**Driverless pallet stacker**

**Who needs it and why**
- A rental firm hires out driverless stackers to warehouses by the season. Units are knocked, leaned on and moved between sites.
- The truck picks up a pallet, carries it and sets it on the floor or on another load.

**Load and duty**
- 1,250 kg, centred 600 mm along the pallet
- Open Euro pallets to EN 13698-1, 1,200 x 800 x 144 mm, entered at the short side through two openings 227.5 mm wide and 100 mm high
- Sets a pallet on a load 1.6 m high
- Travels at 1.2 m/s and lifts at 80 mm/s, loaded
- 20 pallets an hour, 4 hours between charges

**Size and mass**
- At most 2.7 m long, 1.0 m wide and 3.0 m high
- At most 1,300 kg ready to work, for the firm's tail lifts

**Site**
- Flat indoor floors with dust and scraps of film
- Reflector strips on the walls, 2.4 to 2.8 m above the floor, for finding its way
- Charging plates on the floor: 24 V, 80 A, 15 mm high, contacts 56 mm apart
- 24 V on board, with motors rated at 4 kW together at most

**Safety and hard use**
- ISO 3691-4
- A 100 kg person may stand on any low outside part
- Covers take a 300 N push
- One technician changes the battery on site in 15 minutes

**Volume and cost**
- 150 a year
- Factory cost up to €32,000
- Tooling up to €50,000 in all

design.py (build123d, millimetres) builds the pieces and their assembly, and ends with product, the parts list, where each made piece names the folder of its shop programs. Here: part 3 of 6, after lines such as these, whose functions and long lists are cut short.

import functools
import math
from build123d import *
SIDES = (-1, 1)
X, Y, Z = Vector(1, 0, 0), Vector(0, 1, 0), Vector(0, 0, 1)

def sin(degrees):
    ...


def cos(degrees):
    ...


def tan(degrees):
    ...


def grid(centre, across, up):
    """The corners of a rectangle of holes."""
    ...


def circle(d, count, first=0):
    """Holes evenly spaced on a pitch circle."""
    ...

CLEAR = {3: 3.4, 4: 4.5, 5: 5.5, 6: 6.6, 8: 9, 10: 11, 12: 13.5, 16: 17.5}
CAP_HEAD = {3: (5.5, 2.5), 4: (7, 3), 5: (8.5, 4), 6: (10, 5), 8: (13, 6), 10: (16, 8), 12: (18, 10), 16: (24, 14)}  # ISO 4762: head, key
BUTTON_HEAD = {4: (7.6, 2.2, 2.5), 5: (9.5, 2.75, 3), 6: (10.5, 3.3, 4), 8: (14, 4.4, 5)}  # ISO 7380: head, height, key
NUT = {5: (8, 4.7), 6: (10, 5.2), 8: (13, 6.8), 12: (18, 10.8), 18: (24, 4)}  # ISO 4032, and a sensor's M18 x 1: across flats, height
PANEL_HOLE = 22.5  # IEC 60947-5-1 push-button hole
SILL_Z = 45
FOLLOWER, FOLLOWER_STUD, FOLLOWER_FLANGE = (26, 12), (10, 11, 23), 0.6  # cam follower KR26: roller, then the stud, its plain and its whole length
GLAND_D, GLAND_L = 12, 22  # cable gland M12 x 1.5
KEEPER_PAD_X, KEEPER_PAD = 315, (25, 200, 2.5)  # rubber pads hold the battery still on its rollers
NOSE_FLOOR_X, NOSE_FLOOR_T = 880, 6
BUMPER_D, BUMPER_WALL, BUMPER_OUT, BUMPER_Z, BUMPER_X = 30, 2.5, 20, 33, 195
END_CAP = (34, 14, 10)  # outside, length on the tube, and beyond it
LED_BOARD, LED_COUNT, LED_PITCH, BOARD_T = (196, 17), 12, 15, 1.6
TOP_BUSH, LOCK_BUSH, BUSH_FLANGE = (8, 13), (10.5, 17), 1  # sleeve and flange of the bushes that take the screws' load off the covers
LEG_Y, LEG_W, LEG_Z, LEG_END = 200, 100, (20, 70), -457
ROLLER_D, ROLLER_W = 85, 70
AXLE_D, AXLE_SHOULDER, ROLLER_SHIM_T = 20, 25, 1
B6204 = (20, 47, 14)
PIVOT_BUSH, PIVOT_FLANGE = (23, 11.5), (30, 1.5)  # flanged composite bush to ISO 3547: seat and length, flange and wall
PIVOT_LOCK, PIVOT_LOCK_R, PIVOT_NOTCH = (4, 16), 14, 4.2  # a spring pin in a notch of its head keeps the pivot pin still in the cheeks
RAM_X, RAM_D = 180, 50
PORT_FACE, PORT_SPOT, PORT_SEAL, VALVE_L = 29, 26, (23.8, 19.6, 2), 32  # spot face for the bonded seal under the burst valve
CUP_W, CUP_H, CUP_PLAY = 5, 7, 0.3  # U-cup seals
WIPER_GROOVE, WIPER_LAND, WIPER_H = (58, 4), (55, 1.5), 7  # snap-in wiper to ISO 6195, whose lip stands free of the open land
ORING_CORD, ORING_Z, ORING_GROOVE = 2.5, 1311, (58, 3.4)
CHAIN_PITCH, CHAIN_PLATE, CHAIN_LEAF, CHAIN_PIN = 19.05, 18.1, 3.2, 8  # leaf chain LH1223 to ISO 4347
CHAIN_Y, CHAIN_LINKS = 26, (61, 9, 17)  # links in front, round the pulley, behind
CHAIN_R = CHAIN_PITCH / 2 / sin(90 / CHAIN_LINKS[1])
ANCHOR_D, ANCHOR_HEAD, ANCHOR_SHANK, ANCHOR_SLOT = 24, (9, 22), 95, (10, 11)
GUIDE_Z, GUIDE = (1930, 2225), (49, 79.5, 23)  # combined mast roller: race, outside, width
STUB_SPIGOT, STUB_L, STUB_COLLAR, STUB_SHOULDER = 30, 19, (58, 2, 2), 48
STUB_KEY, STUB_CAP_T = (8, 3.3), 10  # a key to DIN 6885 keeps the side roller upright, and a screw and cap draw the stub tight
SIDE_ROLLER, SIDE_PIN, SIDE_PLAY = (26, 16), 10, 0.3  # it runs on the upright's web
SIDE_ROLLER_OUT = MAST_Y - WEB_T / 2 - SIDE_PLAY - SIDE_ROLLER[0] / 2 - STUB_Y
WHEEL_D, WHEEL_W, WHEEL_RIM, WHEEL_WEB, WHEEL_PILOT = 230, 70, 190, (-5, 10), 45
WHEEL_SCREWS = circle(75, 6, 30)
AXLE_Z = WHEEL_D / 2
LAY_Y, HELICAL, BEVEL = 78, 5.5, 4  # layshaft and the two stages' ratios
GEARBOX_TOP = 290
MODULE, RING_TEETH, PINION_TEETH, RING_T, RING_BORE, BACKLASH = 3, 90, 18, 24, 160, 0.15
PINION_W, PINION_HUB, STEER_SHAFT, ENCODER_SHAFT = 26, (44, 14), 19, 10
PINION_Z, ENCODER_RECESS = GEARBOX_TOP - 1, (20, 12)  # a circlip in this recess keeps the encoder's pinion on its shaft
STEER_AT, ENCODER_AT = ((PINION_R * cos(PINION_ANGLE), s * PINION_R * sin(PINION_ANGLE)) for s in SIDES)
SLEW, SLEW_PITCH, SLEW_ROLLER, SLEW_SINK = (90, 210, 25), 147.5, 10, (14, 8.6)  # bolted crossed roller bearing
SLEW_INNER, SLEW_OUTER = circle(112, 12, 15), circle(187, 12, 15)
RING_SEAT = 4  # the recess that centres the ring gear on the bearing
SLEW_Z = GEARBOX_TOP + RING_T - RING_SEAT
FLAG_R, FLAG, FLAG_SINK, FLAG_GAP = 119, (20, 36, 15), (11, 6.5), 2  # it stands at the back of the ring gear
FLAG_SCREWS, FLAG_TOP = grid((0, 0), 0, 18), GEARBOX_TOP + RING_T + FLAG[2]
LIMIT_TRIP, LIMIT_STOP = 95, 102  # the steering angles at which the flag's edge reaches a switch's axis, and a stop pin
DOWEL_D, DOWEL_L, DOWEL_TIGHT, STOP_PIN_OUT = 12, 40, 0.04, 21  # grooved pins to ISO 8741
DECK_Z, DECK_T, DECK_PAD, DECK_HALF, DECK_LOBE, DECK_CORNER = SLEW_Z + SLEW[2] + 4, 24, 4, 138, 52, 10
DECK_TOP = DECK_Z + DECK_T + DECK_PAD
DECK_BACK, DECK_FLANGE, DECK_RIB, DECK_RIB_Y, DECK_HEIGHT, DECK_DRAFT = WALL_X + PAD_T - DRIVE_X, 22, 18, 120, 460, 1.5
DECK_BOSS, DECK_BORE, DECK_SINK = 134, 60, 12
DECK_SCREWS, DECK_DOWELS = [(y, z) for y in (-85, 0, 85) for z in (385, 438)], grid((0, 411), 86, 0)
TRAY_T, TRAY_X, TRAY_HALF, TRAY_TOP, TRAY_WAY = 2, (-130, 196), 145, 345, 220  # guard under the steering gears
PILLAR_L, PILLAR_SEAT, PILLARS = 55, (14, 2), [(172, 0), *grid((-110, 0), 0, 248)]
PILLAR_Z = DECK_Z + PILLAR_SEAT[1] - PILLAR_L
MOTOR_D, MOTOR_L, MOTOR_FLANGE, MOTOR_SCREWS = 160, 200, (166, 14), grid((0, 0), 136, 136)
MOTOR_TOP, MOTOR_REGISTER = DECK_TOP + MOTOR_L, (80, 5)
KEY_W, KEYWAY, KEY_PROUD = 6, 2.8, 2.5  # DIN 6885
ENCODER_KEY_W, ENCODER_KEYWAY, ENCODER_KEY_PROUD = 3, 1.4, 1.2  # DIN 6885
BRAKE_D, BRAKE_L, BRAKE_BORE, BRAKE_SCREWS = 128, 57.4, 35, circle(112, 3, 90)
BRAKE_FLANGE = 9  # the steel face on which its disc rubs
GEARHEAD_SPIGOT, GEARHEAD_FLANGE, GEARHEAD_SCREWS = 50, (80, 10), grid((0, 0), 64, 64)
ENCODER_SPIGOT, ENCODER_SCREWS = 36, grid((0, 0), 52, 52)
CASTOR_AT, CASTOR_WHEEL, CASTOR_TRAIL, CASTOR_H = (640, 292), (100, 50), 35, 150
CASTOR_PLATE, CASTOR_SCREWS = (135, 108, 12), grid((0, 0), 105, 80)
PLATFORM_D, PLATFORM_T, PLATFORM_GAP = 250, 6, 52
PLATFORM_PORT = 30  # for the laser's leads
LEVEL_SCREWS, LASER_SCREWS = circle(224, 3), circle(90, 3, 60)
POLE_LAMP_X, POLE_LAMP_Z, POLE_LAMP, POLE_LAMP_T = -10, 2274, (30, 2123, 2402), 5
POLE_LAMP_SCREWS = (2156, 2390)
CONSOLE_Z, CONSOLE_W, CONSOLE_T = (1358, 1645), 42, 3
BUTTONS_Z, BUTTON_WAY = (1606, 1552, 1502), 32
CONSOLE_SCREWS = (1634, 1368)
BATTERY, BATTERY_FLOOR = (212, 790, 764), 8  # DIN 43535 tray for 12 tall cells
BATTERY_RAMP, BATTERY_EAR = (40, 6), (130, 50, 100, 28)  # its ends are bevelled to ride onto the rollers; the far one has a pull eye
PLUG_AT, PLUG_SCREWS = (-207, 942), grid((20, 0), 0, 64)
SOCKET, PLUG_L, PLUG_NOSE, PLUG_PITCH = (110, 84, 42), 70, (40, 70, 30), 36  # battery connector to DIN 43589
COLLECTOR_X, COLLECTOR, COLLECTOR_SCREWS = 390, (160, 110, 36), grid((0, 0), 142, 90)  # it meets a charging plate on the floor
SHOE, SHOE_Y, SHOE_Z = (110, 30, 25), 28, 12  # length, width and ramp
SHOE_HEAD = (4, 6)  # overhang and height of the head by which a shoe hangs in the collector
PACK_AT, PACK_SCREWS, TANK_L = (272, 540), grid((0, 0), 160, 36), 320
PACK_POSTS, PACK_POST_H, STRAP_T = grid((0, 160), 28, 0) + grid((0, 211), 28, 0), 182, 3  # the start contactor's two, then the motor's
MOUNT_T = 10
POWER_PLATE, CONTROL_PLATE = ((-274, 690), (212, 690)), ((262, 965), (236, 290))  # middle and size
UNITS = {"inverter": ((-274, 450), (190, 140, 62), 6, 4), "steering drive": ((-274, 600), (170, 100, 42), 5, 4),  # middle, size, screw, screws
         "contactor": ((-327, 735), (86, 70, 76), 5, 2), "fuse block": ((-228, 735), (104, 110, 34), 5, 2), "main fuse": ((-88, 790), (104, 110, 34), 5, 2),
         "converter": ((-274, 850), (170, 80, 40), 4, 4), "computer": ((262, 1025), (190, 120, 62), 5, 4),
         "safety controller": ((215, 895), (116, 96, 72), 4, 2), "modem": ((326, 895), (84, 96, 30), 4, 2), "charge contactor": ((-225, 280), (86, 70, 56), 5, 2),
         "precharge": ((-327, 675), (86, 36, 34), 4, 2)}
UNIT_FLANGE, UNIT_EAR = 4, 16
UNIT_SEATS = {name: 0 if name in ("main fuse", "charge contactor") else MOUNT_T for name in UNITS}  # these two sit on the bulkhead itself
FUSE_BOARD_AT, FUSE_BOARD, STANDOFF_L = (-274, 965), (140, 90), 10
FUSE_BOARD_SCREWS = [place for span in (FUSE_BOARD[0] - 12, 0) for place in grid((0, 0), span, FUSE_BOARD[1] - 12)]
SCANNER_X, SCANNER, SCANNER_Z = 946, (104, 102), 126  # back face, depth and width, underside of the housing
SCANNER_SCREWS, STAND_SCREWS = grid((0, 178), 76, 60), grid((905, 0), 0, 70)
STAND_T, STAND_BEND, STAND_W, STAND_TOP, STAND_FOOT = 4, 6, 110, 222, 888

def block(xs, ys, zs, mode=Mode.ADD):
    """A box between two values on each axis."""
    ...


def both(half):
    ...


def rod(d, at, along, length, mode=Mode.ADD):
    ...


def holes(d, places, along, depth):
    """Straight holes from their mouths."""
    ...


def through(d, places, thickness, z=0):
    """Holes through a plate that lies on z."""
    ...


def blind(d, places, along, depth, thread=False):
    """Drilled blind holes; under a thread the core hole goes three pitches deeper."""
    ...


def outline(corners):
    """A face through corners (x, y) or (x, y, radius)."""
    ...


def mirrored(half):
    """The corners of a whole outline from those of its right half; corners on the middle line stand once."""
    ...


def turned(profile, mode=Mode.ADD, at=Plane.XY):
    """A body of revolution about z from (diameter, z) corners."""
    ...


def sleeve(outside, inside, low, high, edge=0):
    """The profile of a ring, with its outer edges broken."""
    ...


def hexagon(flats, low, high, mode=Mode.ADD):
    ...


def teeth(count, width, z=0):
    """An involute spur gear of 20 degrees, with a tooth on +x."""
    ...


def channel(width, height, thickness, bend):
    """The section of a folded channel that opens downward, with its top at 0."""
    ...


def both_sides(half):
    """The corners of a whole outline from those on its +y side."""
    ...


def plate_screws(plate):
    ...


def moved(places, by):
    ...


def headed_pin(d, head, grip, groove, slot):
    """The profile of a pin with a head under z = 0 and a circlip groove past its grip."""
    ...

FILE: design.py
def make_lower_platform():
    with BuildPart() as disc:
        rod(PLATFORM_D, (0, 0, 0), Z, PLATFORM_T)
        through(CLEAR[8], LEVEL_SCREWS, PLATFORM_T)
        through(PLATFORM_PORT, [(0, 0)], PLATFORM_T)
    return disc.part


def make_upper_platform():
    with BuildPart() as disc:
        rod(PLATFORM_D, (0, 0, 0), Z, PLATFORM_T)
        through(CLEAR[8], LEVEL_SCREWS, PLATFORM_T)
        through(CLEAR[6], LASER_SCREWS, PLATFORM_T)
        through(PLATFORM_PORT, [(0, 0)], PLATFORM_T)
        through(20, circle(PLATFORM_D, 3, 22), PLATFORM_T)  # sighting notches
    return disc.part


def make_pole_lamp_frame():
    """x runs up the pole from the middle of the lamp."""
    width, low, high = POLE_LAMP[0], POLE_LAMP[1] - POLE_LAMP_Z, POLE_LAMP[2] - POLE_LAMP_Z
    with BuildPart() as frame:
        with BuildSketch():
            add(outline([(low - 14, 0, 7), (low + 28, -width / 2, 60), (high, -width / 2), (high, width / 2), (low + 28, width / 2, 60)]))
            Rectangle(LED_BOARD[0] + 1, LED_BOARD[1] + 1, mode=Mode.SUBTRACT)
        extrude(amount=POLE_LAMP_T)
        through(CLEAR[4], [(z - POLE_LAMP_Z, 0) for z in POLE_LAMP_SCREWS], POLE_LAMP_T)
    return frame.part


def make_console():
    with BuildPart() as panel:
        with BuildSketch():
            with Locations((0, sum(CONSOLE_Z) / 2)):
                RectangleRounded(CONSOLE_W, CONSOLE_Z[1] - CONSOLE_Z[0], 16)
        extrude(amount=CONSOLE_T)
        through(PANEL_HOLE, [(0, z) for z in BUTTONS_Z], CONSOLE_T)
        through(CLEAR[4], [(0, z) for z in CONSOLE_SCREWS], CONSOLE_T)
    return panel.part


# Drive unit: made pieces, about the steering axis with z from the floor

def deck_plan(inset=0):
    half = [(DECK_BACK, DECK_HALF, 0), (STEER_AT[0] + DECK_LOBE, DECK_HALF, DECK_CORNER)]
    plan = outline(both_sides(half))
    return Face(plan.outer_wire().offset_2d(-inset, Kind.INTERSECTION)) if inset else plan


def deck_casting(stock=0):
    """The drive bracket as cast, parted at the deck's underside; stock stands on the faces that are machined."""
    top, draft, rise = DECK_Z + DECK_T, tan(DECK_DRAFT), DECK_HEIGHT - DECK_Z
    with BuildPart() as casting:
        add(Solid.make_loft([Pos(0, 0, DECK_Z + h) * deck_plan(h * draft).outer_wire() for h in (0, DECK_T)], ruled=True))
        split(bisect_by=Plane.YZ.offset(DECK_BACK + DECK_FLANGE / 2))
        back, front = DECK_BACK - (stock + rise * draft) * bool(stock), DECK_BACK + DECK_FLANGE
        add(Solid.make_loft([Pos(0, 0, DECK_Z + h) * outline([(back + h * draft * bool(stock), h * draft - DECK_HALF), (front - h * draft, h * draft - DECK_HALF),
                                                              (front - h * draft, DECK_HALF - h * draft), (back + h * draft * bool(stock), DECK_HALF - h * draft)]).outer_wire() for h in (0, rise)], ruled=True))
        extrude(Plane.XZ * outline([(front - 6, top - 2), (front + 9, top - 2), (front + 9, top), (front - 6, top + 14)]), DECK_RIB_Y, both=True)  # root blend
        for s in SIDES:
            rib = Solid.make_loft([Pos(DECK_BACK + 70, s * DECK_RIB_Y, top - 2 + h) * Wire.make_rect(124, DECK_RIB - 2 * h * draft) for h in (0, DECK_HEIGHT - top - 6)], ruled=True)
            add(rib.split(Plane((DECK_BACK + 130, 0, top), z_dir=(DECK_HEIGHT - top - 8, 0, 112)), Keep.BOTTOM))
        for (x, y), d in (((0, 0), 2 * math.hypot(*MOTOR_SCREWS[0]) + 22), (STEER_AT, 2 * DECK_LOBE - 5), (ENCODER_AT, 2 * DECK_LOBE - 5)):
            turned([(0, top - 1), (d, top - 1), (d - 1, DECK_TOP + stock), (0, DECK_TOP + stock)], at=Plane((x, y, 0)))
        seat = SLEW_Z + SLEW[2]
        if stock:
            turned([(0, DECK_Z), (DECK_BOSS, DECK_Z), (DECK_BOSS - 1, seat - 4 - stock), (0, seat - 4 - stock)])
        else:
            turned([(0, DECK_Z), (DECK_BOSS, DECK_Z), (DECK_BOSS - 0.4, seat), (SLEW[0] - 0.04, seat), (SLEW[0] - 0.04, seat - 4), (0, seat - 4)])
        turned([(0, seat - 10), (DECK_BORE + 1, seat - 10), (DECK_BORE, DECK_Z), (DECK_BORE + 2, DECK_TOP + 5), (0, DECK_TOP + 5)], Mode.SUBTRACT)
    return casting.part


def by_flag(steering, beyond):
    """The two places on the flag's circle that lie so far beyond its edge at that steering angle."""
    angle = 180 - steering - math.degrees(math.asin((FLAG[1] / 2 + beyond) / FLAG_R))
    return [(FLAG_R * cos(angle), s * FLAG_R * sin(angle)) for s in SIDES]


def limit_places():
    return by_flag(LIMIT_TRIP, 0)


def stop_pin_places():
    return by_flag(LIMIT_STOP, DOWEL_D / 2)


def make_drive_bracket():
    with BuildPart() as bracket:
        add(deck_casting())
        holes(MOTOR_REGISTER[0], [(0, 0, DECK_TOP)], -Z, MOTOR_REGISTER[1])
        for d, at in ((GEARHEAD_SPIGOT, STEER_AT), (ENCODER_SPIGOT, ENCODER_AT)):
            through(d, [at], DECK_TOP - DECK_Z, DECK_Z)
        through(CLEAR[8], SLEW_INNER, 60, SLEW_Z)
        through(SLEW_SINK[0], SLEW_INNER, DECK_SINK, DECK_TOP - DECK_SINK)
        for d, places in ((8, MOTOR_SCREWS), (6, moved(GEARHEAD_SCREWS, STEER_AT)), (4, moved(ENCODER_SCREWS, ENCODER_AT))):
            blind(d, [(x, y, DECK_TOP) for x, y in places], -Z, 2 * d, thread=True)
        through(12, limit_places(), DECK_TOP - DECK_Z, DECK_Z)  # M12 x 1
        through(DOWEL_D, stop_pin_places(), DECK_TOP - DECK_Z, DECK_Z)
        holes(12, [(DECK_BACK, y, z) for y, z in DECK_SCREWS], X, DECK_FLANGE + 4)
        holes(DOWEL_D, [(DECK_BACK, y, z) for y, z in DECK_DOWELS], X, DECK_FLANGE + 4)
        through(PILLAR_SEAT[0], PILLARS, PILLAR_SEAT[1], DECK_Z)
        blind(6, [(x, y, DECK_Z + PILLAR_SEAT[1]) for x, y in PILLARS], Z, 12, thread=True)
    return bracket.part


def tray_way():
    """The slot by which the guard slides past the gearbox."""
    half, back = TRAY_WAY / 2, TRAY_X[0]
    return Face(Wire([Edge.make_three_point_arc((0, -half), (half, 0), (0, half)), *Wire.make_polygon([(0, half), (back, half), (back, -half), (0, -half)], close=False).edges()]))


def make_gear_guard():
    """A tray with three sides folded up; z = 0 is its underside."""
    (back, front), height, out = TRAY_X, TRAY_TOP - PILLAR_Z + TRAY_T, 2 * TRAY_T
    side_end, front_half = front - out - TRAY_T, TRAY_HALF - out - TRAY_T
    with BuildPart() as guard:
        section = Rot(0, 0, 180) * channel(2 * TRAY_HALF, height, TRAY_T, TRAY_T)
        extrude(Plane.YZ.offset(back) * section, side_end - back, dir=X)
        lip = outline([(side_end, 0), (front, 0, out), (front, height), (front - TRAY_T, height), (front - TRAY_T, TRAY_T, TRAY_T), (side_end, TRAY_T)])
        extrude(Plane.XZ * lip, front_half, both=True)
        extrude(tray_way(), TRAY_T, dir=Z, mode=Mode.SUBTRACT)
        through(CLEAR[6], PILLARS, TRAY_T)
    return guard.part


def ring_seat():
    """The profile of the ring gear's inside, from its top face down."""
    floor = RING_T - RING_SEAT
    return [(SLEW[1] + 1, RING_T), (SLEW[1], RING_T - 0.5), (SLEW[1], floor), (RING_BORE, floor), (RING_BORE, 0)]


def make_ring_gear():
    with BuildPart() as gear:
        teeth(RING_TEETH, RING_T)
        turned([*ring_seat(), (0, 0), (0, RING_T)], Mode.SUBTRACT)
        through(CLEAR[8], SLEW_OUTER, RING_T)
        blind(6, [(x - FLAG_R, y, RING_T) for x, y in FLAG_SCREWS], -Z, 14, thread=True)
    return gear.part


def make_limit_flag():
    width, length, height = FLAG
    with BuildPart() as flag:
        block(both(width / 2), both(length / 2), (0, height))
        through(CLEAR[6], FLAG_SCREWS, height)
        through(FLAG_SINK[0], FLAG_SCREWS, FLAG_SINK[1], height - FLAG_SINK[1])
    return flag.part


def keyed_pinion(bore, key, keyway):
    hub, length = PINION_HUB
    teeth(PINION_TEETH, PINION_W)
    rod(hub, (0, 0, PINION_W), Z, length)
    through(bore, [(0, 0)], PINION_W + length)
    block((0, bore / 2 + keyway), both(key / 2), (0, PINION_W + length), Mode.SUBTRACT)
    holes(6, [(0, 0, PINION_W + length / 2)], X, hub / 2)  # set screw on the key


def make_steering_pinion():
    with BuildPart() as pinion:
        keyed_pinion(STEER_SHAFT, KEY_W, KEYWAY)
    return pinion.part


def make_encoder_pinion():
    with BuildPart() as pinion:
        keyed_pinion(ENCODER_SHAFT, ENCODER_KEY_W, ENCODER_KEYWAY)
        through(ENCODER_RECESS[0], [(0, 0)], ENCODER_RECESS[1])
    return pinion.part


# Electrics: made pieces

def unit_screws(name):
    centre, (width, height, _), _, count = UNITS[name]
    return grid(centre, width - UNIT_EAR, height - UNIT_EAR if count == 4 else 0)


def mounting_plate(plate, side):
    centre, size = plate
    with BuildSketch(mode=Mode.PRIVATE) as face:
        with Locations(centre):
            RectangleRounded(*size, 8)
    extrude(face.sketch, MOUNT_T)
    through(CLEAR[8], plate_screws(plate), MOUNT_T)
    for name, (at, _, screw, _) in UNITS.items():
        if at[0] * side > 0 and UNIT_SEATS[name]:
            through(screw, unit_screws(name), MOUNT_T)


def make_power_plate():
    with BuildPart() as plate:
        mounting_plate(POWER_PLATE, -1)
        through(3, moved(FUSE_BOARD_SCREWS, FUSE_BOARD_AT), MOUNT_T)
    return plate.part


def make_control_plate():
    with BuildPart() as plate:
        mounting_plate(CONTROL_PLATE, 1)
    return plate.part


def make_fuse_board():
    with BuildPart() as board:
        with BuildSketch():
            Rectangle(*FUSE_BOARD)
        extrude(amount=BOARD_T)
        through(3.2, FUSE_BOARD_SCREWS, BOARD_T)
    return board.part

def make_scanner_stand():
    """z from the floor."""
    foot, back = SILL_Z + NOSE_FLOOR_T, SCANNER_X - STAND_T
    with BuildPart() as stand:
        with BuildSketch(Plane.XZ):
            add(outline([(STAND_FOOT, foot), (SCANNER_X, foot, STAND_BEND + STAND_T), (SCANNER_X, STAND_TOP), (back, STAND_TOP), (back, foot + STAND_T, STAND_BEND), (STAND_FOOT, foot + STAND_T)]))
        extrude(amount=STAND_W / 2, both=True)
        through(CLEAR[6], STAND_SCREWS, STAND_T, foot)
        holes(CLEAR[5], [(back, y, z) for y, z in SCANNER_SCREWS], X, STAND_T)
    return stand.part


# Standard parts

def make_cap_screw(d, length):
    head, key = CAP_HEAD[d]
    with BuildPart() as screw:
        turned([(0, -length), (d - 0.8, -length), (d, 0.4 - length), (d, 0), (head, 0), (head, 0.9 * d), (head - 0.2 * d, d), (0, d)])
        hexagon(key, 0.45 * d, d, Mode.SUBTRACT)
    return screw.part


def make_button_screw(d, length):
    head, height, key = BUTTON_HEAD[d]
    with BuildPart() as screw:
        turned([(0, -length), (d - 0.8, -length), (d, 0.4 - length), (d, 0), (head, 0), (head, 0.2 * height), (0.85 * head, 0.7 * height, height), (1.25 * key, height), (0, height)])
        hexagon(key, 0.4 * height, height, Mode.SUBTRACT)
    return screw.part


def make_hex_bolt(d, length, height):
    with BuildPart() as bolt:
        add(make_nut(d, height))
        turned([(0, -length), (d - 1.2, -length), (d, 0.6 - length), (d, height), (0, height)])
    return bolt.part


def make_sunk_screw():
    with BuildPart() as screw:
        turned([(0, -40), (10.8, -40), (12, -39.4), (12, -7.44), (26.88, 0), (0, 0)])
        hexagon(8, -4.3, 0, Mode.SUBTRACT)
    return screw.part


def make_set_screw():
    with BuildPart() as screw:
        turned([(0, -10), (4.8, -10), (6, -9.4), (6, 0), (0, 0)])
        hexagon(3, -3.9, 0, Mode.SUBTRACT)
    return screw.part


def make_dowel():
    """The ridges of its grooved half are drawn as a plain oversize"""
    grooved = DOWEL_D + DOWEL_TIGHT
    with BuildPart() as dowel:
        turned([(0, 0), (grooved - 1, 0), (grooved, 0.5), (grooved, DOWEL_L / 2 - 1), (DOWEL_D, DOWEL_L / 2), (DOWEL_D, DOWEL_L - 1), (DOWEL_D - 2, DOWEL_L), (0, DOWEL_L)])
    return dowel.part


def make_spring_pin():
    """Drawn in its hole, from z = 0 downward."""
    d, length = PIVOT_LOCK
    with BuildPart() as pin:
        turned(sleeve(d, 0.6 * d, -length, 0, edge=0.1 * d))
        block(both(0.06 * d), (-d, 0), (-length, 0), Mode.SUBTRACT)
    return pin.part


def make_pivot_bush():
    """Its flange seats at z = 0."""
    (seat, length), (flange, wall) = PIVOT_BUSH, PIVOT_FLANGE
    end = wall - length
    with BuildPart() as bush:
        turned([(AXLE_D, end), (seat - 0.4, end), (seat, end + 0.6), (seat, 0), (flange, 0), (flange, wall), (AXLE_D, wall, 0.9 * wall)])
    return bush.part


def make_nut(d, height=None):
    flats, height = NUT[d][0], height or NUT[d][1]
    with BuildPart() as nut:
        hexagon(flats, 0, height)
        turned(sleeve(flats * 1.2, d, 0, height, edge=0.1 * flats), Mode.INTERSECT)
    return nut.part


def make_ring(outside, inside, height):
    with BuildPart() as ring:
        turned(sleeve(outside, inside, 0, height))
    return ring.part


def make_bush(size, screw, wall):
    """Its flange lies on the cover, at z = 0."""
    d, flange = size
    with BuildPart() as bush:
        turned([(screw + 0.4, -wall), (d, -wall), (d, 0), (flange, 0), (flange, BUSH_FLANGE), (screw + 0.4, BUSH_FLANGE)])
    return bush.part


def make_grommet(hole, wall):
    """The wall lies between z = 0 and its thickness."""
    half = [(hole - 5.4, wall / 2 + 2, 0.4), (hole + 6, wall / 2 + 2, 0.8), (hole + 6, wall / 2), (hole, wall / 2)]
    with BuildPart() as grommet:
        turned([*half, *[(d, -z, *r) for d, z, *r in half[::-1]]], at=Plane.XY.offset(wall / 2))
    return grommet.part


def make_cable_gland():
    with BuildPart() as gland:
        hexagon(15, 0, 3.5)
        turned([(0, -8), (GLAND_D, -8), (GLAND_D, 5.5), (16.8, 5.5), (16.8, 16), (15.9, 18.5), (12, GLAND_L), (0, GLAND_L)])
        through(6.5, [(0, 0)], GLAND_L + 8, -8)
    return gland.part


def make_gland_nut():
    with BuildPart() as nut:
        hexagon(15, 0, 3)
        through(GLAND_D, [(0, 0)], 3)
    return nut.part


def make_screw_plug():
    with BuildPart() as plug:
        turned([(0, -6), (GLAND_D, -6), (GLAND_D, 0), (16, 0), (16, 4, 2), (0, 4)])
        block(both(8), both(0.6), (2.5, 4), Mode.SUBTRACT)
    return plug.part


def make_keeper_pad():
    """Drawn free."""
    with BuildPart() as pad:
        Box(*KEEPER_PAD, align=(Align.CENTER, Align.CENTER, Align.MIN))
    return pad.part


def make_stud():
    with BuildPart() as stud:
        turned([(0, 0), (5, 0), (5, 11.4), (3.8, 12), (0, 12)])
    return stud.part


def make_standoff(d, flats, length, thread):
    with BuildPart() as standoff:
        hexagon(flats, 0, length)
        rod(d, (0, 0, 0), -Z, thread)
        holes(d, [(0, 0, length)], -Z, 2 * d)
    return standoff.part


def make_circlip(groove, width, thickness):
    """On a shaft; a negative width makes it one for a bore."""
    r = groove / 2
    with BuildPart() as clip:
        with BuildSketch():
            Circle(max(r, r + width))
            Circle(min(r, r + width), mode=Mode.SUBTRACT)
            Rectangle(0.14 * groove, groove, align=(Align.CENTER, Align.MAX), mode=Mode.SUBTRACT)
            with Locations(*[((r + width / 2) * sin(a), -(r + width / 2) * cos(a)) for a in both(17)]):
                Circle(abs(width) / 4, mode=Mode.SUBTRACT)
        extrude(amount=thickness)
    return clip.part


def race(size):
    return round(size[0] + 0.32 * (size[1] - size[0]), 1)


def make_inner_ring(size):
    with BuildPart() as ring:
        turned(sleeve(race(size), size[0], 0, size[2]))
    return ring.part


def make_outer_ring(size):
    with BuildPart() as ring:
        turned(sleeve(size[1], race(size) + 0.1, 0, size[2], edge=0.6))
        for z in (0, size[2] - 0.5):
            turned(sleeve(size[1] - 8, race(size), z, z + 0.5), Mode.SUBTRACT)  # the seals lie below the faces
    return ring.part


def make_clevis_pin():
    with BuildPart() as pin:
        turned(headed_pin(CHAIN_PIN, (14, 3), ANCHOR_D, 7.6, 0.9))  # groove to DIN 471
    return pin.part


def make_tube_cap():
    """Drawn free; it is stretched over the tube, whose end is at z = 0."""
    (outside, length, end), bore = END_CAP, BUMPER_D - 0.8
    with BuildPart() as cap:
        turned([(0, 0), (bore, 0), (bore, -length), (outside, -length), (outside, end, 5), (0, end)])
    return cap.part


def make_seal_lip():
    """The rubber in a bonded seal, drawn free."""
    _, web, height = PORT_SEAL
    half = [(17.3, 0.2 * height), (17.9, height / 2 + 0.3), (18.5, height / 2 + 0.3), (web, height / 2)]
    with BuildPart() as lip:
        turned([*half, *[(d, -z) for d, z in half[::-1]]], at=Plane.XY.offset(height / 2))
    return lip.part


def make_cup_seal(bore):
    """The heel is at z = 0; the lips face the oil below."""
    outside = bore + 2 * CUP_W
    with BuildPart() as seal:
        turned([(bore + 0.6, 0), (outside - 0.6, 0), (outside + 0.6, -0.8 * CUP_H), (outside - 1.2, -CUP_H), (outside - 3, -CUP_H), (bore + CUP_W, -0.55 * CUP_H),
                (bore + 3, -CUP_H), (bore + 1.2, -CUP_H), (bore - 0.6, -0.8 * CUP_H)])
    return seal.part


def make_wiper():
    """Its foot is at z = 0; the lip is drawn free."""
    outside, foot = WIPER_GROOVE
    with BuildPart() as wiper:
        turned([(RAM_D + 1, 0), (outside, 0), (outside, foot), (WIPER_LAND[0] - 0.4, foot), (RAM_D + 1, WIPER_H), (RAM_D - 1.6, WIPER_H), (RAM_D + 1, foot)])
    return wiper.part


def make_o_ring():
    with BuildPart() as ring:
        Torus((ORING_GROOVE[0] + ORING_CORD) / 2, ORING_CORD / 2)
    return ring.part


def make_barrel_sensor(d, length):
    """Its face is at z = 0."""
    with BuildPart() as sensor:
        turned([(0, 0), (d - 1.5, 0), (d, 0.8), (d, length - 8), (d - 4, length - 8), (d - 4, length), (0, length)])
    return sensor.part


# Bought units, to catalogue sizes

def chain_pins():
    """The pins from the front anchor over the pulley to the carriage, about the pulley's axis."""
    front, wrap, rear = CHAIN_LINKS
    return [*[(CHAIN_R, -CHAIN_PITCH * k) for k in range(front, 0, -1)], *circle(2 * CHAIN_R, 2 * wrap)[:wrap + 1], *[(-CHAIN_R, -CHAIN_PITCH * k) for k in range(1, rear + 1)]]


def chain_leaf():
    r, half = CHAIN_PLATE / 2, CHAIN_PITCH / 2
    neck = [(a * (half - r * cos(60)), b * r * sin(60)) for a, b in ((1, 1), (1, -1), (-1, -1), (-1, 1))]
    middles = [(half + r, 0), (0, -0.72 * r), (-half - r, 0), (0, 0.72 * r)]
    return Face(Wire([Edge.make_three_point_arc(neck[k], middles[k], neck[(k + 1) % 4]) for k in range(4)]))


def make_inner_link():
    """Its three leaves are drawn as one."""
    with BuildPart() as link:
        extrude(chain_leaf(), 1.5 * CHAIN_LEAF, both=True)
        through(CHAIN_PIN + 0.1, grid((0, 0), CHAIN_PITCH, 0), 3 * CHAIN_LEAF, -1.5 * CHAIN_LEAF)
    return link.part


def make_outer_link():
    inside, end = 1.5 * CHAIN_LEAF + 0.2, 2.5 * CHAIN_LEAF + 1.5
    with BuildPart() as link:
        for s in SIDES:
            extrude(Pos(0, 0, s * inside) * chain_leaf(), CHAIN_LEAF, dir=Z * s)
            rod(CHAIN_PIN, (s * CHAIN_PITCH / 2, 0, -end), Z, 2 * end)
    return link.part


def make_load_roller():
    end, seat = ROLLER_W / 2, ROLLER_W / 2 - B6204[2]
    bore = B6204[1] - 0.02
    half = [(B6204[1] - 6, seat), (bore, seat), (bore, end), (ROLLER_D - 6, end), (ROLLER_D, end - 3)]
    with BuildPart() as roller:
        turned([*half, *[(d, -z) for d, z in half[::-1]]])
    return roller.part


def make_mast_roller_stub():
    """Its shoulder is at z = 0; the side roller's pin lies along x, and the key on +y."""
    (collar, seat, lip), (race_d, _, width), (side_d, side_w), (key, keyway) = STUB_COLLAR, GUIDE, SIDE_ROLLER, STUB_KEY
    spigot, end = STUB_SPIGOT - 0.04, seat + width
    with BuildPart() as stub:
        turned([(0, -STUB_L), (spigot - 2, -STUB_L), (spigot, 1 - STUB_L), (spigot, 0), (STUB_SHOULDER, 0), (STUB_SHOULDER, seat), (collar, seat), (collar, seat + lip), (race_d, seat + lip),
                (race_d, end - lip), (collar, end - lip), (collar, end), (0, end)])
        block(both(key / 2 - 0.015), (0, STUB_SPIGOT / 2 + keyway - 0.3), (2 - STUB_L, 0))
        holes(12, [(0, 0, -STUB_L)], Z, STUB_L + SIDE_ROLLER_OUT)
        block(both(side_w / 2 + 0.1), both(side_d / 2 + 0.5), (SIDE_ROLLER_OUT - side_d / 2 - 0.5, end), Mode.SUBTRACT)
        rod(SIDE_PIN, (-side_w / 2 - 1, 0, SIDE_ROLLER_OUT), X, side_w + 2)
    return stub.part


def make_mast_roller():
    (collar, _, lip), (race_d, d, width) = STUB_COLLAR, GUIDE
    with BuildPart() as roller:
        turned(sleeve(d, race_d + 0.1, 0, width, edge=1))
        through(collar + 0.4, [(0, 0)], lip + 0.1)
        through(collar + 0.4, [(0, 0)], lip + 0.1, width - lip - 0.1)
    return roller.part


def make_side_roller():
    with BuildPart() as roller:
        turned(sleeve(SIDE_ROLLER[0], SIDE_PIN + 0.1, *both(SIDE_ROLLER[1] / 2), edge=0.5))
    return roller.part


def make_follower_stud():
    """Its flange seats at z = 0."""
    (d, _, length), top = FOLLOWER_STUD, FOLLOWER[1] + 2 * FOLLOWER_FLANGE
    with BuildPart() as stud:
        turned([(0, -length), (d - 1, -length), (d, 0.5 - length), (d, 0), (18, 0), (18, 2), (13, 2), (13, top - 2), (18, top - 2), (18, top), (0, top)])
        hexagon(5, top - 4, top, Mode.SUBTRACT)
    return stud.part


def make_follower_roller():
    (d, width), low = FOLLOWER, FOLLOWER_FLANGE
    with BuildPart() as roller:
        turned(sleeve(d, 18.4, low, low + width, edge=0.5))
        turned(sleeve(20, 13.1, 2.1, 2 * low + width - 2.1))
    return roller.part


AXLE = Plane((0, 0, AXLE_Z), x_dir=X, z_dir=Y)
LAYSHAFT = Plane((0, LAY_Y, 0))
WHEEL_BEARING, END_BEARING, LAY_BEARING = (40, 80, 20), (30, 62, 17), (25, 52, 15)
WHEEL_BEARING_Y, END_BEARING_Y, LAY_BEARINGS_Z, HELICAL_Z = 38, 114, (189, 222), (243, 265)
CROWN_R, MOTOR_BEARINGS_Z = 64, (6, 179)
INPUT_BEARING, INPUT_BEARINGS_Z = (35, 62, 14), (272, 304)  # two 6007 take the input pinion's tooth force and its thrust both ways
INPUT_NECK, INPUT_CLIP, INPUT_SEAL_W = (80, 328), (65, 2), 7  # diameter and top of their housing, its circlip's groove, and the oil seal
INPUT_CLIP_Z = INPUT_BEARINGS_Z[1] + INPUT_BEARING[2]
SPLINE, SPLINE_Z, SPLINE_PLAY = (6, 16, 20, 4), (305, 329), 0.1  # ISO 14: count, core, outside, width; greased, it passes only the motor's torque


def spline(low, high, play=0, mode=Mode.ADD):
    count, core, outside, width = SPLINE
    with BuildSketch(Plane.XY.offset(low), mode=Mode.PRIVATE) as section:
        with PolarLocations(core / 2, count):
            Rectangle(core, width + play)
        Circle((outside + play) / 2, mode=Mode.INTERSECT)
        Circle((core + play) / 2)
    extrude(section.sketch, high - low, mode=mode)


def make_tyre():
    end = WHEEL_W / 2
    with BuildPart() as tyre:
        turned([(WHEEL_RIM, -end), (WHEEL_D - 8, -end), (WHEEL_D, 5 - end), (WHEEL_D, end - 5), (WHEEL_D - 8, end), (WHEEL_RIM, end)], at=AXLE)
    return tyre.part


def make_wheel_core():
    end, (out, seat) = WHEEL_W / 2, WHEEL_WEB
    with BuildPart() as core:
        turned([(WHEEL_PILOT, out), (WHEEL_RIM - 34, out, 8), (WHEEL_RIM - 20, -end), (WHEEL_RIM, -end), (WHEEL_RIM, end), (WHEEL_RIM - 20, end), (WHEEL_RIM - 30, seat, 8), (WHEEL_PILOT, seat)], at=AXLE)
        holes(CLEAR[10], [(x, out, AXLE_Z + z) for x, z in WHEEL_SCREWS], Y, seat - out)
    return core.part


def make_gearbox_housing():
    deck = WHEEL_D + 6
    with BuildPart() as housing:
        turned([(0, 30), (100, 30), (100, 42), (164, 42), (164, 120, 12), (92, 124), (88, 138), (0, 138)], at=AXLE)
        add(Solid.make_loft([Pos(0, LAY_Y + 3, z) * outline(mirrored([(width / 2, -38, 14), (width / 2, 38, 14)])).outer_wire() for z, width in ((AXLE_Z, 150), (deck, 104))], ruled=True))
        turned([(0, deck), (SLEW[1] - 10, deck), (SLEW[1], deck + 5), (SLEW[1], GEARBOX_TOP), (RING_BORE - 0.06, GEARBOX_TOP), (RING_BORE - 0.06, GEARBOX_TOP + 5), (0, GEARBOX_TOP + 5)])
        turned([(0, deck - 3), (150, deck - 3), (152, GEARBOX_TOP - 14), (142, GEARBOX_TOP - 9), (0, GEARBOX_TOP - 9)], at=LAYSHAFT)
        rod(INPUT_NECK[0], (0, 0, GEARBOX_TOP), Z, INPUT_NECK[1] - GEARBOX_TOP)
        rod(22, (0, 120, AXLE_Z - 58), Y, 8)  # drain plug
        rod(22, (55, LAY_Y, 200), X, 14)  # filler plug
        turned([(0, 30), (WHEEL_BEARING[0] + 1, 30), (WHEEL_BEARING[0] + 1, WHEEL_BEARING_Y), (WHEEL_BEARING[1], WHEEL_BEARING_Y), (WHEEL_BEARING[1], 60), (2 * CROWN_R + 10, 60), (2 * CROWN_R + 10, 111),
                (END_BEARING[1], 111), (END_BEARING[1], END_BEARING_Y + END_BEARING[2]), (40, END_BEARING_Y + END_BEARING[2]), (40, 133), (0, 133)], Mode.SUBTRACT, AXLE)
        turned([(0, 170), (LAY_BEARING[1], 170), (LAY_BEARING[1], HELICAL_Z[0] - 2), (136, HELICAL_Z[0] - 2), (136, HELICAL_Z[1] + 3), (0, HELICAL_Z[1] + 3)], Mode.SUBTRACT, LAYSHAFT)
        turned([(0, HELICAL_Z[0] - 2), (INPUT_BEARING[1] - 6, HELICAL_Z[0] - 2), (INPUT_BEARING[1] - 6, INPUT_BEARINGS_Z[0]), (INPUT_BEARING[1], INPUT_BEARINGS_Z[0]), (INPUT_BEARING[1], INPUT_NECK[1]), (0, INPUT_NECK[1])], Mode.SUBTRACT)
        through(INPUT_CLIP[0], [(0, 0)], INPUT_CLIP[1] + 0.15, INPUT_CLIP_Z)
        holes(8, [(x, y, GEARBOX_TOP) for x, y in SLEW_OUTER], -Z, 17)
    return housing.part


def make_gearbox_output():
    seat, mesh, end = WHEEL_WEB[1], LAY_Y + 0.2, END_BEARING_Y + END_BEARING[2]
    with BuildPart() as shaft:
        turned([(0, -3), (WHEEL_PILOT - 2, -3), (WHEEL_PILOT - 0.05, -2), (WHEEL_PILOT - 0.05, seat), (98, seat), (98, seat + 16), (WHEEL_BEARING[0] - 0.1, seat + 16), (WHEEL_BEARING[0] - 0.1, mesh + 46 / BEVEL),
                (92, mesh + 46 / BEVEL), (2 * CROWN_R, mesh + CROWN_R / BEVEL), (2 * CROWN_R - 6, 108), (END_BEARING[0] - 0.1, 108), (END_BEARING[0] - 0.1, end), (0, end)], at=AXLE)
        holes(10, [(x, seat, AXLE_Z + z) for x, z in WHEEL_SCREWS], Y, 16)
    return shaft.part


def make_gearbox_layshaft():
    wheel, (low, high), d = 2 * LAY_Y * HELICAL / (HELICAL + 1) - 0.4, HELICAL_Z, LAY_BEARING[0] - 0.1
    with BuildPart() as shaft:
        turned([(0, AXLE_Z + 46), (92 / BEVEL, AXLE_Z + 46), (2 * CROWN_R / BEVEL, AXLE_Z + CROWN_R), (d, AXLE_Z + CROWN_R + 2), (d, low), (wheel, low), (wheel, high), (0, high)], at=LAYSHAFT)
    return shaft.part


def make_gearbox_input():
    """Its collar lies between the inner rings of its two bearings."""
    pinion, (low, high), journal = 2 * LAY_Y / (HELICAL + 1) - 0.4, HELICAL_Z, INPUT_BEARING[0] - 0.1
    under, over, top = INPUT_BEARINGS_Z[0] + INPUT_BEARING[2] + 0.05, INPUT_BEARINGS_Z[1] - 0.05, SPLINE_Z[1]
    with BuildPart() as shaft:
        turned([(0, low), (pinion, low), (pinion, high + 1, 2), (journal, INPUT_BEARINGS_Z[0]), (journal, under), (41, under), (41, over), (journal, over), (journal, top - 1), (journal - 2, top), (0, top)])
        spline(SPLINE_Z[0] - 3, top, SPLINE_PLAY, Mode.SUBTRACT)
    return shaft.part


def make_input_seal():
    """The oil is under z = 0; the lip is drawn free."""
    bore, outside, _ = INPUT_BEARING
    with BuildPart() as seal:
        turned([(bore - 0.6, 2), (bore + 3, 0), (bore + 5, 0), (bore + 5, INPUT_SEAL_W - 2), (outside - 6, INPUT_SEAL_W - 2), (outside - 6, 0), (outside, 0), (outside, INPUT_SEAL_W), (bore + 3, INPUT_SEAL_W)])
    return seal.part


def make_slew_outer():
    (_, outside, width), track = SLEW, SLEW_ROLLER * cos(45)
    with BuildPart() as ring:
        turned([(SLEW_PITCH + 0.5, 0), (outside - 3, 0), (outside, 1.5), (outside, width), (SLEW_PITCH + 0.5, width), (SLEW_PITCH + 0.5, width / 2 + track), (SLEW_PITCH + 0.5 + 2 * track, width / 2), (SLEW_PITCH + 0.5, width / 2 - track)])
        through(CLEAR[8], SLEW_OUTER, width)
        through(SLEW_SINK[0], SLEW_OUTER, SLEW_SINK[1], width - SLEW_SINK[1])
    return ring.part


def make_slew_inner():
    (bore, _, width), track = SLEW, SLEW_ROLLER * cos(45)
    with BuildPart() as ring:
        turned([(bore, 0), (SLEW_PITCH - 0.5, 0), (SLEW_PITCH - 0.5, width / 2 - track), (SLEW_PITCH, width / 2 - track), (SLEW_PITCH + 2 * track, width / 2), (SLEW_PITCH, width / 2 + track),
                (SLEW_PITCH - 0.5, width / 2 + track), (SLEW_PITCH - 0.5, width), (bore, width)])  # the row of rollers is drawn as one ridge
        through(8, SLEW_INNER, width)
    return ring.part


def make_motor_housing():
    """z = 0 is the flange's face."""
    (side, flange), seat = MOTOR_FLANGE, LAY_BEARING[1]
    with BuildPart() as housing:
        with BuildSketch():
            RectangleRounded(side, side, 12)
        extrude(amount=flange)
        turned([(0, -4), (79.96, -4), (79.96, 0), (MOTOR_D, 0), (MOTOR_D, MOTOR_L - 3), (MOTOR_D - 6, MOTOR_L), (0, MOTOR_L)])
        for z in range(40, 170, 16):
            turned(sleeve(MOTOR_D + 2, MOTOR_D - 7, z, z + 8), Mode.SUBTRACT)  # cooling ribs
        block((60, 104), both(40), (120, 170))
        for y in (-25, 0, 25):
            rod(8, (104, y, 150), X, 14)  # phase studs
        turned([(0, -4), (26, -4), (26, MOTOR_BEARINGS_Z[0]), (seat, MOTOR_BEARINGS_Z[0]), (seat, 24), (146, 24), (146, 176), (seat, 176), (seat, MOTOR_BEARINGS_Z[1] + LAY_BEARING[2]),
                (26, MOTOR_BEARINGS_Z[1] + LAY_BEARING[2]), (26, MOTOR_L), (0, MOTOR_L)], Mode.SUBTRACT)
        through(CLEAR[8], MOTOR_SCREWS, flange)
        holes(6, [(x, y, MOTOR_L) for x, y in BRAKE_SCREWS], -Z, 15)
    return housing.part


def make_motor_stator():
    with BuildPart() as stator:
        turned([(96, 30, 6), (136, 30, 6), (136, 55), (146, 55), (146, 145), (136, 145), (136, 170, 6), (96, 170, 6), (96, 145), (91, 145), (91, 55), (96, 55)])
    return stator.part


def make_motor_rotor():
    end, plain, journal, disc = SPLINE_Z[0] - DECK_TOP, SPLINE_Z[1] + 5 - DECK_TOP, LAY_BEARING[0] - 0.1, MOTOR_L + BRAKE_FLANGE
    with BuildPart() as rotor:
        turned([(0, plain), (SPLINE[2], plain), (SPLINE[2], -6), (journal, -6), (journal, 45), (84, 45), (90, 55), (90, 145), (84, 155), (journal, 155), (journal, MOTOR_L - 1),
                (20, MOTOR_L - 1), (20, disc + 27), (10, disc + 27), (10, MOTOR_L + BRAKE_L + 22), (0, MOTOR_L + BRAKE_L + 22)])
        spline(end, plain)
        block((0, 10 + KEY_PROUD), both(KEY_W / 2), (disc + 2, disc + 19))  # the brake's key
    return rotor.part


def make_brake_flange():
    with BuildPart() as flange:
        turned(sleeve(BRAKE_D, BRAKE_BORE, 0, BRAKE_FLANGE))
        through(6.4, BRAKE_SCREWS, BRAKE_FLANGE)
    return flange.part


def make_brake_coil():
    """Drawn released, with its armature; z = 0 is the motor's end face."""
    with BuildPart() as brake:
        turned(sleeve(BRAKE_D, BRAKE_BORE, BRAKE_FLANGE + 16.3, BRAKE_L, edge=1.5))
        turned(sleeve(BRAKE_D - 1, BRAKE_BORE, BRAKE_FLANGE + 9.3, BRAKE_FLANGE + 16.3))
        for x, y in BRAKE_SCREWS:
            rod(10, (x, y, BRAKE_FLANGE), Z, 10)
        through(6.4, BRAKE_SCREWS, BRAKE_L)
        holes(4, [(x, y, BRAKE_L) for x, y in grid((0, 0), 76, 0)], -Z, 10)
    return brake.part


def make_brake_disc():
    with BuildPart() as disc:
        turned([(20, 0.15), (100, 0.15), (100, 9.15), (34, 9.15), (34, 20), (20, 20)])
        block((0, 12.8), both(3), (0, 20), Mode.SUBTRACT)
    return disc.part


def make_motor_encoder():
    with BuildPart() as encoder:
        with BuildSketch():
            SlotOverall(90, 16)
        extrude(amount=2)
        turned([(0, 0), (58, 0), (58, 30, 3), (0, 30)])
        through(10.1, [(0, 0)], 25)
        through(CLEAR[4], grid((0, 0), 76, 0), 2)
    return encoder.part


def make_gearmotor_case():
    (side, flange), nose = GEARHEAD_FLANGE, DECK_Z - DECK_TOP + 2
    with BuildPart() as case:
        with BuildSketch():
            RectangleRounded(side, side, 8)
        extrude(amount=flange)
        turned([(0, nose), (GEARHEAD_SPIGOT - 2, nose), (GEARHEAD_SPIGOT - 0.04, nose + 1), (GEARHEAD_SPIGOT - 0.04, 0), (74, 0), (74, 84), (66, 84), (66, 92), (76, 92), (76, 196), (64, 196), (64, 224, 5), (0, 224)])
        block((30, 50), both(14), (160, 188))  # plug
        through(STEER_SHAFT + 0.1, [(0, 0)], 40 - nose, nose)
        through(CLEAR[6], GEARHEAD_SCREWS, flange)
    return case.part


def make_gearmotor_shaft():
    end, d = PINION_Z - DECK_TOP, STEER_SHAFT - 0.02
    with BuildPart() as shaft:
        turned([(0, end), (d - 2, end), (d, end + 1), (d, 39.9), (0, 39.9)])
        block((0, STEER_SHAFT / 2 + KEY_PROUD), both(KEY_W / 2 - 0.015), (end + 2, end + 40))  # key
    return shaft.part


def make_angle_encoder_case():
    nose = DECK_Z - DECK_TOP + 2
    with BuildPart() as case:
        with BuildSketch():
            RectangleRounded(63.5, 63.5, 5)
        extrude(amount=5)
        turned([(0, nose), (ENCODER_SPIGOT - 0.05, nose), (ENCODER_SPIGOT - 0.05, 0), (58, 0), (58, 52, 3), (14, 52), (14, 64), (0, 64)])
        through(ENCODER_SHAFT + 0.1, [(0, 0)], 20 - nose, nose)
        through(CLEAR[4], ENCODER_SCREWS, 5)
    return case.part


def make_angle_encoder_shaft():
    seat, d = PINION_Z + ENCODER_RECESS[1] - DECK_TOP, ENCODER_SHAFT - 0.02
    with BuildPart() as shaft:
        turned([(0, seat - 3), (d - 1, seat - 3), (d, seat - 2.5), (d, 19.9), (0, 19.9)])
        turned(sleeve(ENCODER_SHAFT, 9.6, seat - 1.1, seat), Mode.SUBTRACT)  # groove to DIN 471
        block((0, ENCODER_SHAFT / 2 + ENCODER_KEY_PROUD), both(ENCODER_KEY_W / 2 - 0.015), (seat + 10, seat + 26))  # key
    return shaft.part


def make_castor_plate():
    with BuildPart() as plate:
        with BuildSketch(Plane.XY.offset(CASTOR_H)):
            RectangleRounded(*CASTOR_PLATE)
        extrude(amount=-10)
        turned([(0, CASTOR_H - 28), (44, CASTOR_H - 28), (44, CASTOR_H - 24), (30, CASTOR_H - 24), (30, CASTOR_H - 17), (90, CASTOR_H - 17), (90, CASTOR_H - 10), (0, CASTOR_H - 10)])
        through(11, CASTOR_SCREWS, 10, CASTOR_H - 10)
    return plate.part


def make_castor_fork():
    # The sprung arm and its buffer, which keep the weight on the drive wheel, are drawn as one with the fork
    (d, width), crown = CASTOR_WHEEL, CASTOR_H - 17.1
    with BuildPart() as fork:
        turned([(30.1, crown), (92, crown), (92, crown - 13), (45, crown - 13), (45, crown - 6.8), (30.1, crown - 6.8)])
        for s in SIDES:
            leg = outline([(32, crown - 8), (-32, crown - 8), (-CASTOR_TRAIL - 22, d / 2 - 18, 16), (46, d / 2 - 2, 8), (46, d / 2 + 14), (16, d / 2 + 18, 6)])
            extrude(Plane.XZ.offset(s * (width / 2 + 4)) * leg, 2.5, both=True)
        rod(17, (-CASTOR_TRAIL, -width / 2 - 10, d / 2), Y, width + 20)
        block((20, 46), both(width / 2 + 2), (d / 2 + 6, d / 2 + 12))
        rod(24, (33, 0, d / 2 + 12), Z, crown - 24 - d / 2)  # polyurethane buffer
    return fork.part


def make_castor_wheel():
    d, end = CASTOR_WHEEL[0], CASTOR_WHEEL[1] / 2
    half = [(17.1, end + 1.4), (40, end + 1.4), (44, end - 6), (d - 26, end - 6), (d - 22, end), (d - 6, end), (d, end - 3)]
    with BuildPart() as wheel:
        turned([*half, *[(a, -z) for a, z in half[::-1]]])
    return wheel.part


def make_battery_tray():
    (length, width, height), (run, rise), (ear_w, ear_h, eye_w, eye_h) = BATTERY, BATTERY_RAMP, BATTERY_EAR
    with BuildPart() as tray:
        with BuildSketch():
            RectangleRounded(length, width, 5)
        extrude(amount=height)
        block(both(length / 2 - 4), both(width / 2 - 4), (BATTERY_FLOOR, height), Mode.SUBTRACT)
        extrude([Plane.YZ * outline([(s * (width / 2 - run), 0), (s * width / 2, rise), (s * width / 2, 0)]) for s in SIDES], length, both=True, mode=Mode.SUBTRACT)
        with BuildSketch(Plane.XZ.offset(-width / 2)):
            add(outline(mirrored([(ear_w / 2, height), (ear_w / 2, height + ear_h, 20)])))
            with Locations((0, height + eye_h / 2 + 6)):
                SlotOverall(eye_w, eye_h, mode=Mode.SUBTRACT)
        extrude(amount=4)
    return tray.part


CELL_PITCH, POLE_PITCH = (BATTERY[1] - 8) / 12, 120


def make_battery_cells():
    length, width, height = BATTERY
    with BuildPart() as cells:
        block(both(length / 2 - 4), both(width / 2 - 4), (BATTERY_FLOOR, height - 12))
        for k in range(12):
            y, way = (k - 5.5) * CELL_PITCH, (-1) ** k
            block(both(length / 2 - 7), (y - CELL_PITCH / 2 + 2, y + CELL_PITCH / 2 - 2), (height - 12, height - 4))
            rod(34, (0, y, height - 4), Z, 16)  # filler cap
            for s in SIDES:
                rod(26, (s * POLE_PITCH / 2, y, height - 4), Z, 22)
            if k < 11:
                block((way * POLE_PITCH / 2 - 8, way * POLE_PITCH / 2 + 8), (y, y + CELL_PITCH), (height + 2, height + 14))  # link to the next cell
    return cells.part


def make_battery_socket():
    """The plug goes in from -x."""
    (length, width, height), (deep, wide, high) = SOCKET, PLUG_NOSE
    with BuildPart() as socket:
        block(both(length / 2), both(width / 2), (0, height))
        chamfer(edges().filter_by(Axis.X), 3)
        block((-length / 2, deep - length / 2), both(wide / 2 + 0.1), (height / 2 - high / 2 - 0.1, height / 2 + high / 2 + 0.1), Mode.SUBTRACT)
        through(CLEAR[6], PLUG_SCREWS, height)
    return socket.part


def make_battery_plug():
    """It seats on the socket at x = 0."""
    (_, width, height), (deep, wide, high) = SOCKET, PLUG_NOSE
    with BuildPart() as plug:
        block((-PLUG_L, 0), both(width / 2), (1, height - 1))
        chamfer(edges().filter_by(Axis.X), 3)
        block((0, deep - 1), both(wide / 2), (height / 2 - high / 2, height / 2 + high / 2))
        with BuildSketch(Plane.YZ.offset(-PLUG_L)):  # handle
            add(outline(mirrored([(width / 2 - 3, height - 1), (width / 2 - 3, height + 34, 14)])))
            add(outline(mirrored([(width / 2 - 10, height - 1), (width / 2 - 10, height + 25, 7)])), mode=Mode.SUBTRACT)
        extrude(amount=14)
    return plug.part


def make_collector():
    """It hangs under z = 0."""
    length, width, height = COLLECTOR
    with BuildPart() as collector:
        block(both(length / 2 - 18), both(width / 2), (-height, 0))
        block(both(length / 2), both(width / 2), (-6, 0))
        through(CLEAR[6], COLLECTOR_SCREWS, 6, -6)
        add([Pos(0, y, -LEG_Z[1]) * make_collector_shoe() for y in both(SHOE_Y)], mode=Mode.SUBTRACT)
    return collector.part


def make_collector_shoe():
    """Its springs let it rise by 12, enough for a worn drive tyre; z is measured from the floor."""
    (length, width, ramp), (overhang, head), neck = SHOE, SHOE_HEAD, LEG_Z[1] - COLLECTOR[2] + SHOE_HEAD[1]
    with BuildPart() as shoe:
        extrude(Plane.XZ * outline(mirrored([(length / 2 - ramp, SHOE_Z, 20), (length / 2, SHOE_Z + 10), (length / 2, neck)])), width / 2, both=True)
        block(both(length / 2), both(width / 2 + overhang), (neck, neck + head))
    return shoe.part


PACK_AXIS = Plane((0, 0, 82), x_dir=X, z_dir=Y)


def make_power_pack():
    with BuildPart() as pack:
        block(both(94), both(30), (0, 12))
        block(both(65), both(30), (12, 150))
        rod(38, (25, 0, 150), Z, 62)  # proportional lowering valve
        hexagon(24, 150, 176)
        rod(22, (-65, 0, 65), -X, 52)  # pressure port and elbow
        rod(16, (-104, 0, 65), -Y, 30)
        through(CLEAR[8], PACK_SCREWS, 12)
        turned([(0, -42), (116, -42), (118, -41), (118, -30), (0, -30)], at=PACK_AXIS)  # spigot for the tank
        turned([(0, 30), (122, 30), (122, 46), (114, 46), (114, 196), (118, 196), (118, 226, 6), (0, 226)], at=PACK_AXIS)  # motor
        block(both(28), (110, 180), (132, PACK_POST_H))  # start contactor
        for x, y in PACK_POSTS:
            rod(16, (x, y, PACK_POST_H), -Z, 50)
            rod(8, (x, y, PACK_POST_H), Z, 14)
    return pack.part


def make_pack_strap():
    """From the start contactor to the motor's positive post."""
    (x, start), (_, end) = PACK_POSTS[1::2]
    with BuildPart() as strap:
        with BuildSketch(Plane.XY.offset(PACK_POST_H)):
            with Locations((x, (start + end) / 2)):
                SlotCenterToCenter(end - start, 18, rotation=90)
        extrude(amount=STRAP_T)
        through(CLEAR[8], PACK_POSTS[1::2], STRAP_T, PACK_POST_H)
    return strap.part


def make_pack_tank():
    with BuildPart() as tank:
        turned([(0, -TANK_L), (140, -TANK_L, 16), (140, -48, 8), (124, -44), (124, -30), (118, -30), (118, -49), (134, -53), (134, 3 - TANK_L, 13), (0, 3 - TANK_L)], at=PACK_AXIS)
        rod(30, (0, -75, 149), Z, 20)  # filler and breather
    return tank.part


def unit_case(name, edge=4):
    """A controller's case on its two ears."""
    centre, (width, height, depth), screw, _ = UNITS[name]
    block(both(width / 2 - UNIT_EAR), both(height / 2), (0, depth))
    chamfer(edges().group_by(Axis.Z)[-1], edge)
    block(both(width / 2), both(height / 2), (0, UNIT_FLANGE))
    through(CLEAR[screw], moved(unit_screws(name), (-centre[0], -centre[1])), UNIT_FLANGE)
    return depth


def posts(places, z):
    for x, y in places:
        rod(14, (x, y, z), Z, 12)


def sockets(places, z, size=(26, 14)):
    for x, y in places:
        block((x - size[0] / 2, x + size[0] / 2), (y - size[1] / 2, y + size[1] / 2), (z, z + 10))


TERMINALS = {"inverter": [(-60, 45), (-30, 45), (0, -40), (28, -40), (56, -40), (40, 45)], "steering drive": [(-45, 25), (-15, 25), (40, -25), (40, 25)],
             "contactor": [(0, 18), (0, -18)], "fuse block": [(0, 38), (-24, -38), (0, -38), (24, -38)], "main fuse": [(0, 38), (-24, -38), (0, -38), (24, -38)], "converter": [(-45, -15), (-15, -15), (40, 10)],
             "computer": [(-55, -35), (-20, -35), (15, -35), (50, -35), (-55, 35), (0, 35), (50, 35)], "safety controller": [(y, z) for z in (30, 0, -30) for y in (-27, 0, 27)],
             "modem": [(0, 25), (0, -25)], "charge contactor": [(0, 18), (0, -18)], "precharge": [(-15, 0), (0, 0), (15, 0)]}


def make_inverter():
    with BuildPart() as unit:
        depth = unit_case("inverter", 8)
        posts(TERMINALS["inverter"][:5], depth)
        sockets(TERMINALS["inverter"][5:], depth, (50, 22))
    return unit.part


def make_steering_drive():
    with BuildPart() as unit:
        depth = unit_case("steering drive", 6)
        posts(TERMINALS["steering drive"][:2], depth)
        sockets(TERMINALS["steering drive"][2:], depth, (36, 18))
    return unit.part


def make_contactor(name):
    with BuildPart() as unit:
        posts(TERMINALS[name], unit_case(name))
    return unit.part

def make_fuse_block(name):
    """One feed on a bus bar, and a strip fuse to each output."""
    (_, feed), *outputs = TERMINALS[name]
    with BuildPart() as unit:
        depth = unit_case(name, 2)
        posts(TERMINALS[name], depth)
        block(both(outputs[-1][0] + 9), (feed - 12, feed + 9), (depth, depth + 3))
        for x, _ in outputs:
            block((x - 9, x + 9), both(26), (depth, depth + 8))
    return unit.part


def make_precharge_unit():
    with BuildPart() as unit:
        sockets(TERMINALS["precharge"], unit_case("precharge", 2), (12, 14))
    return unit.part
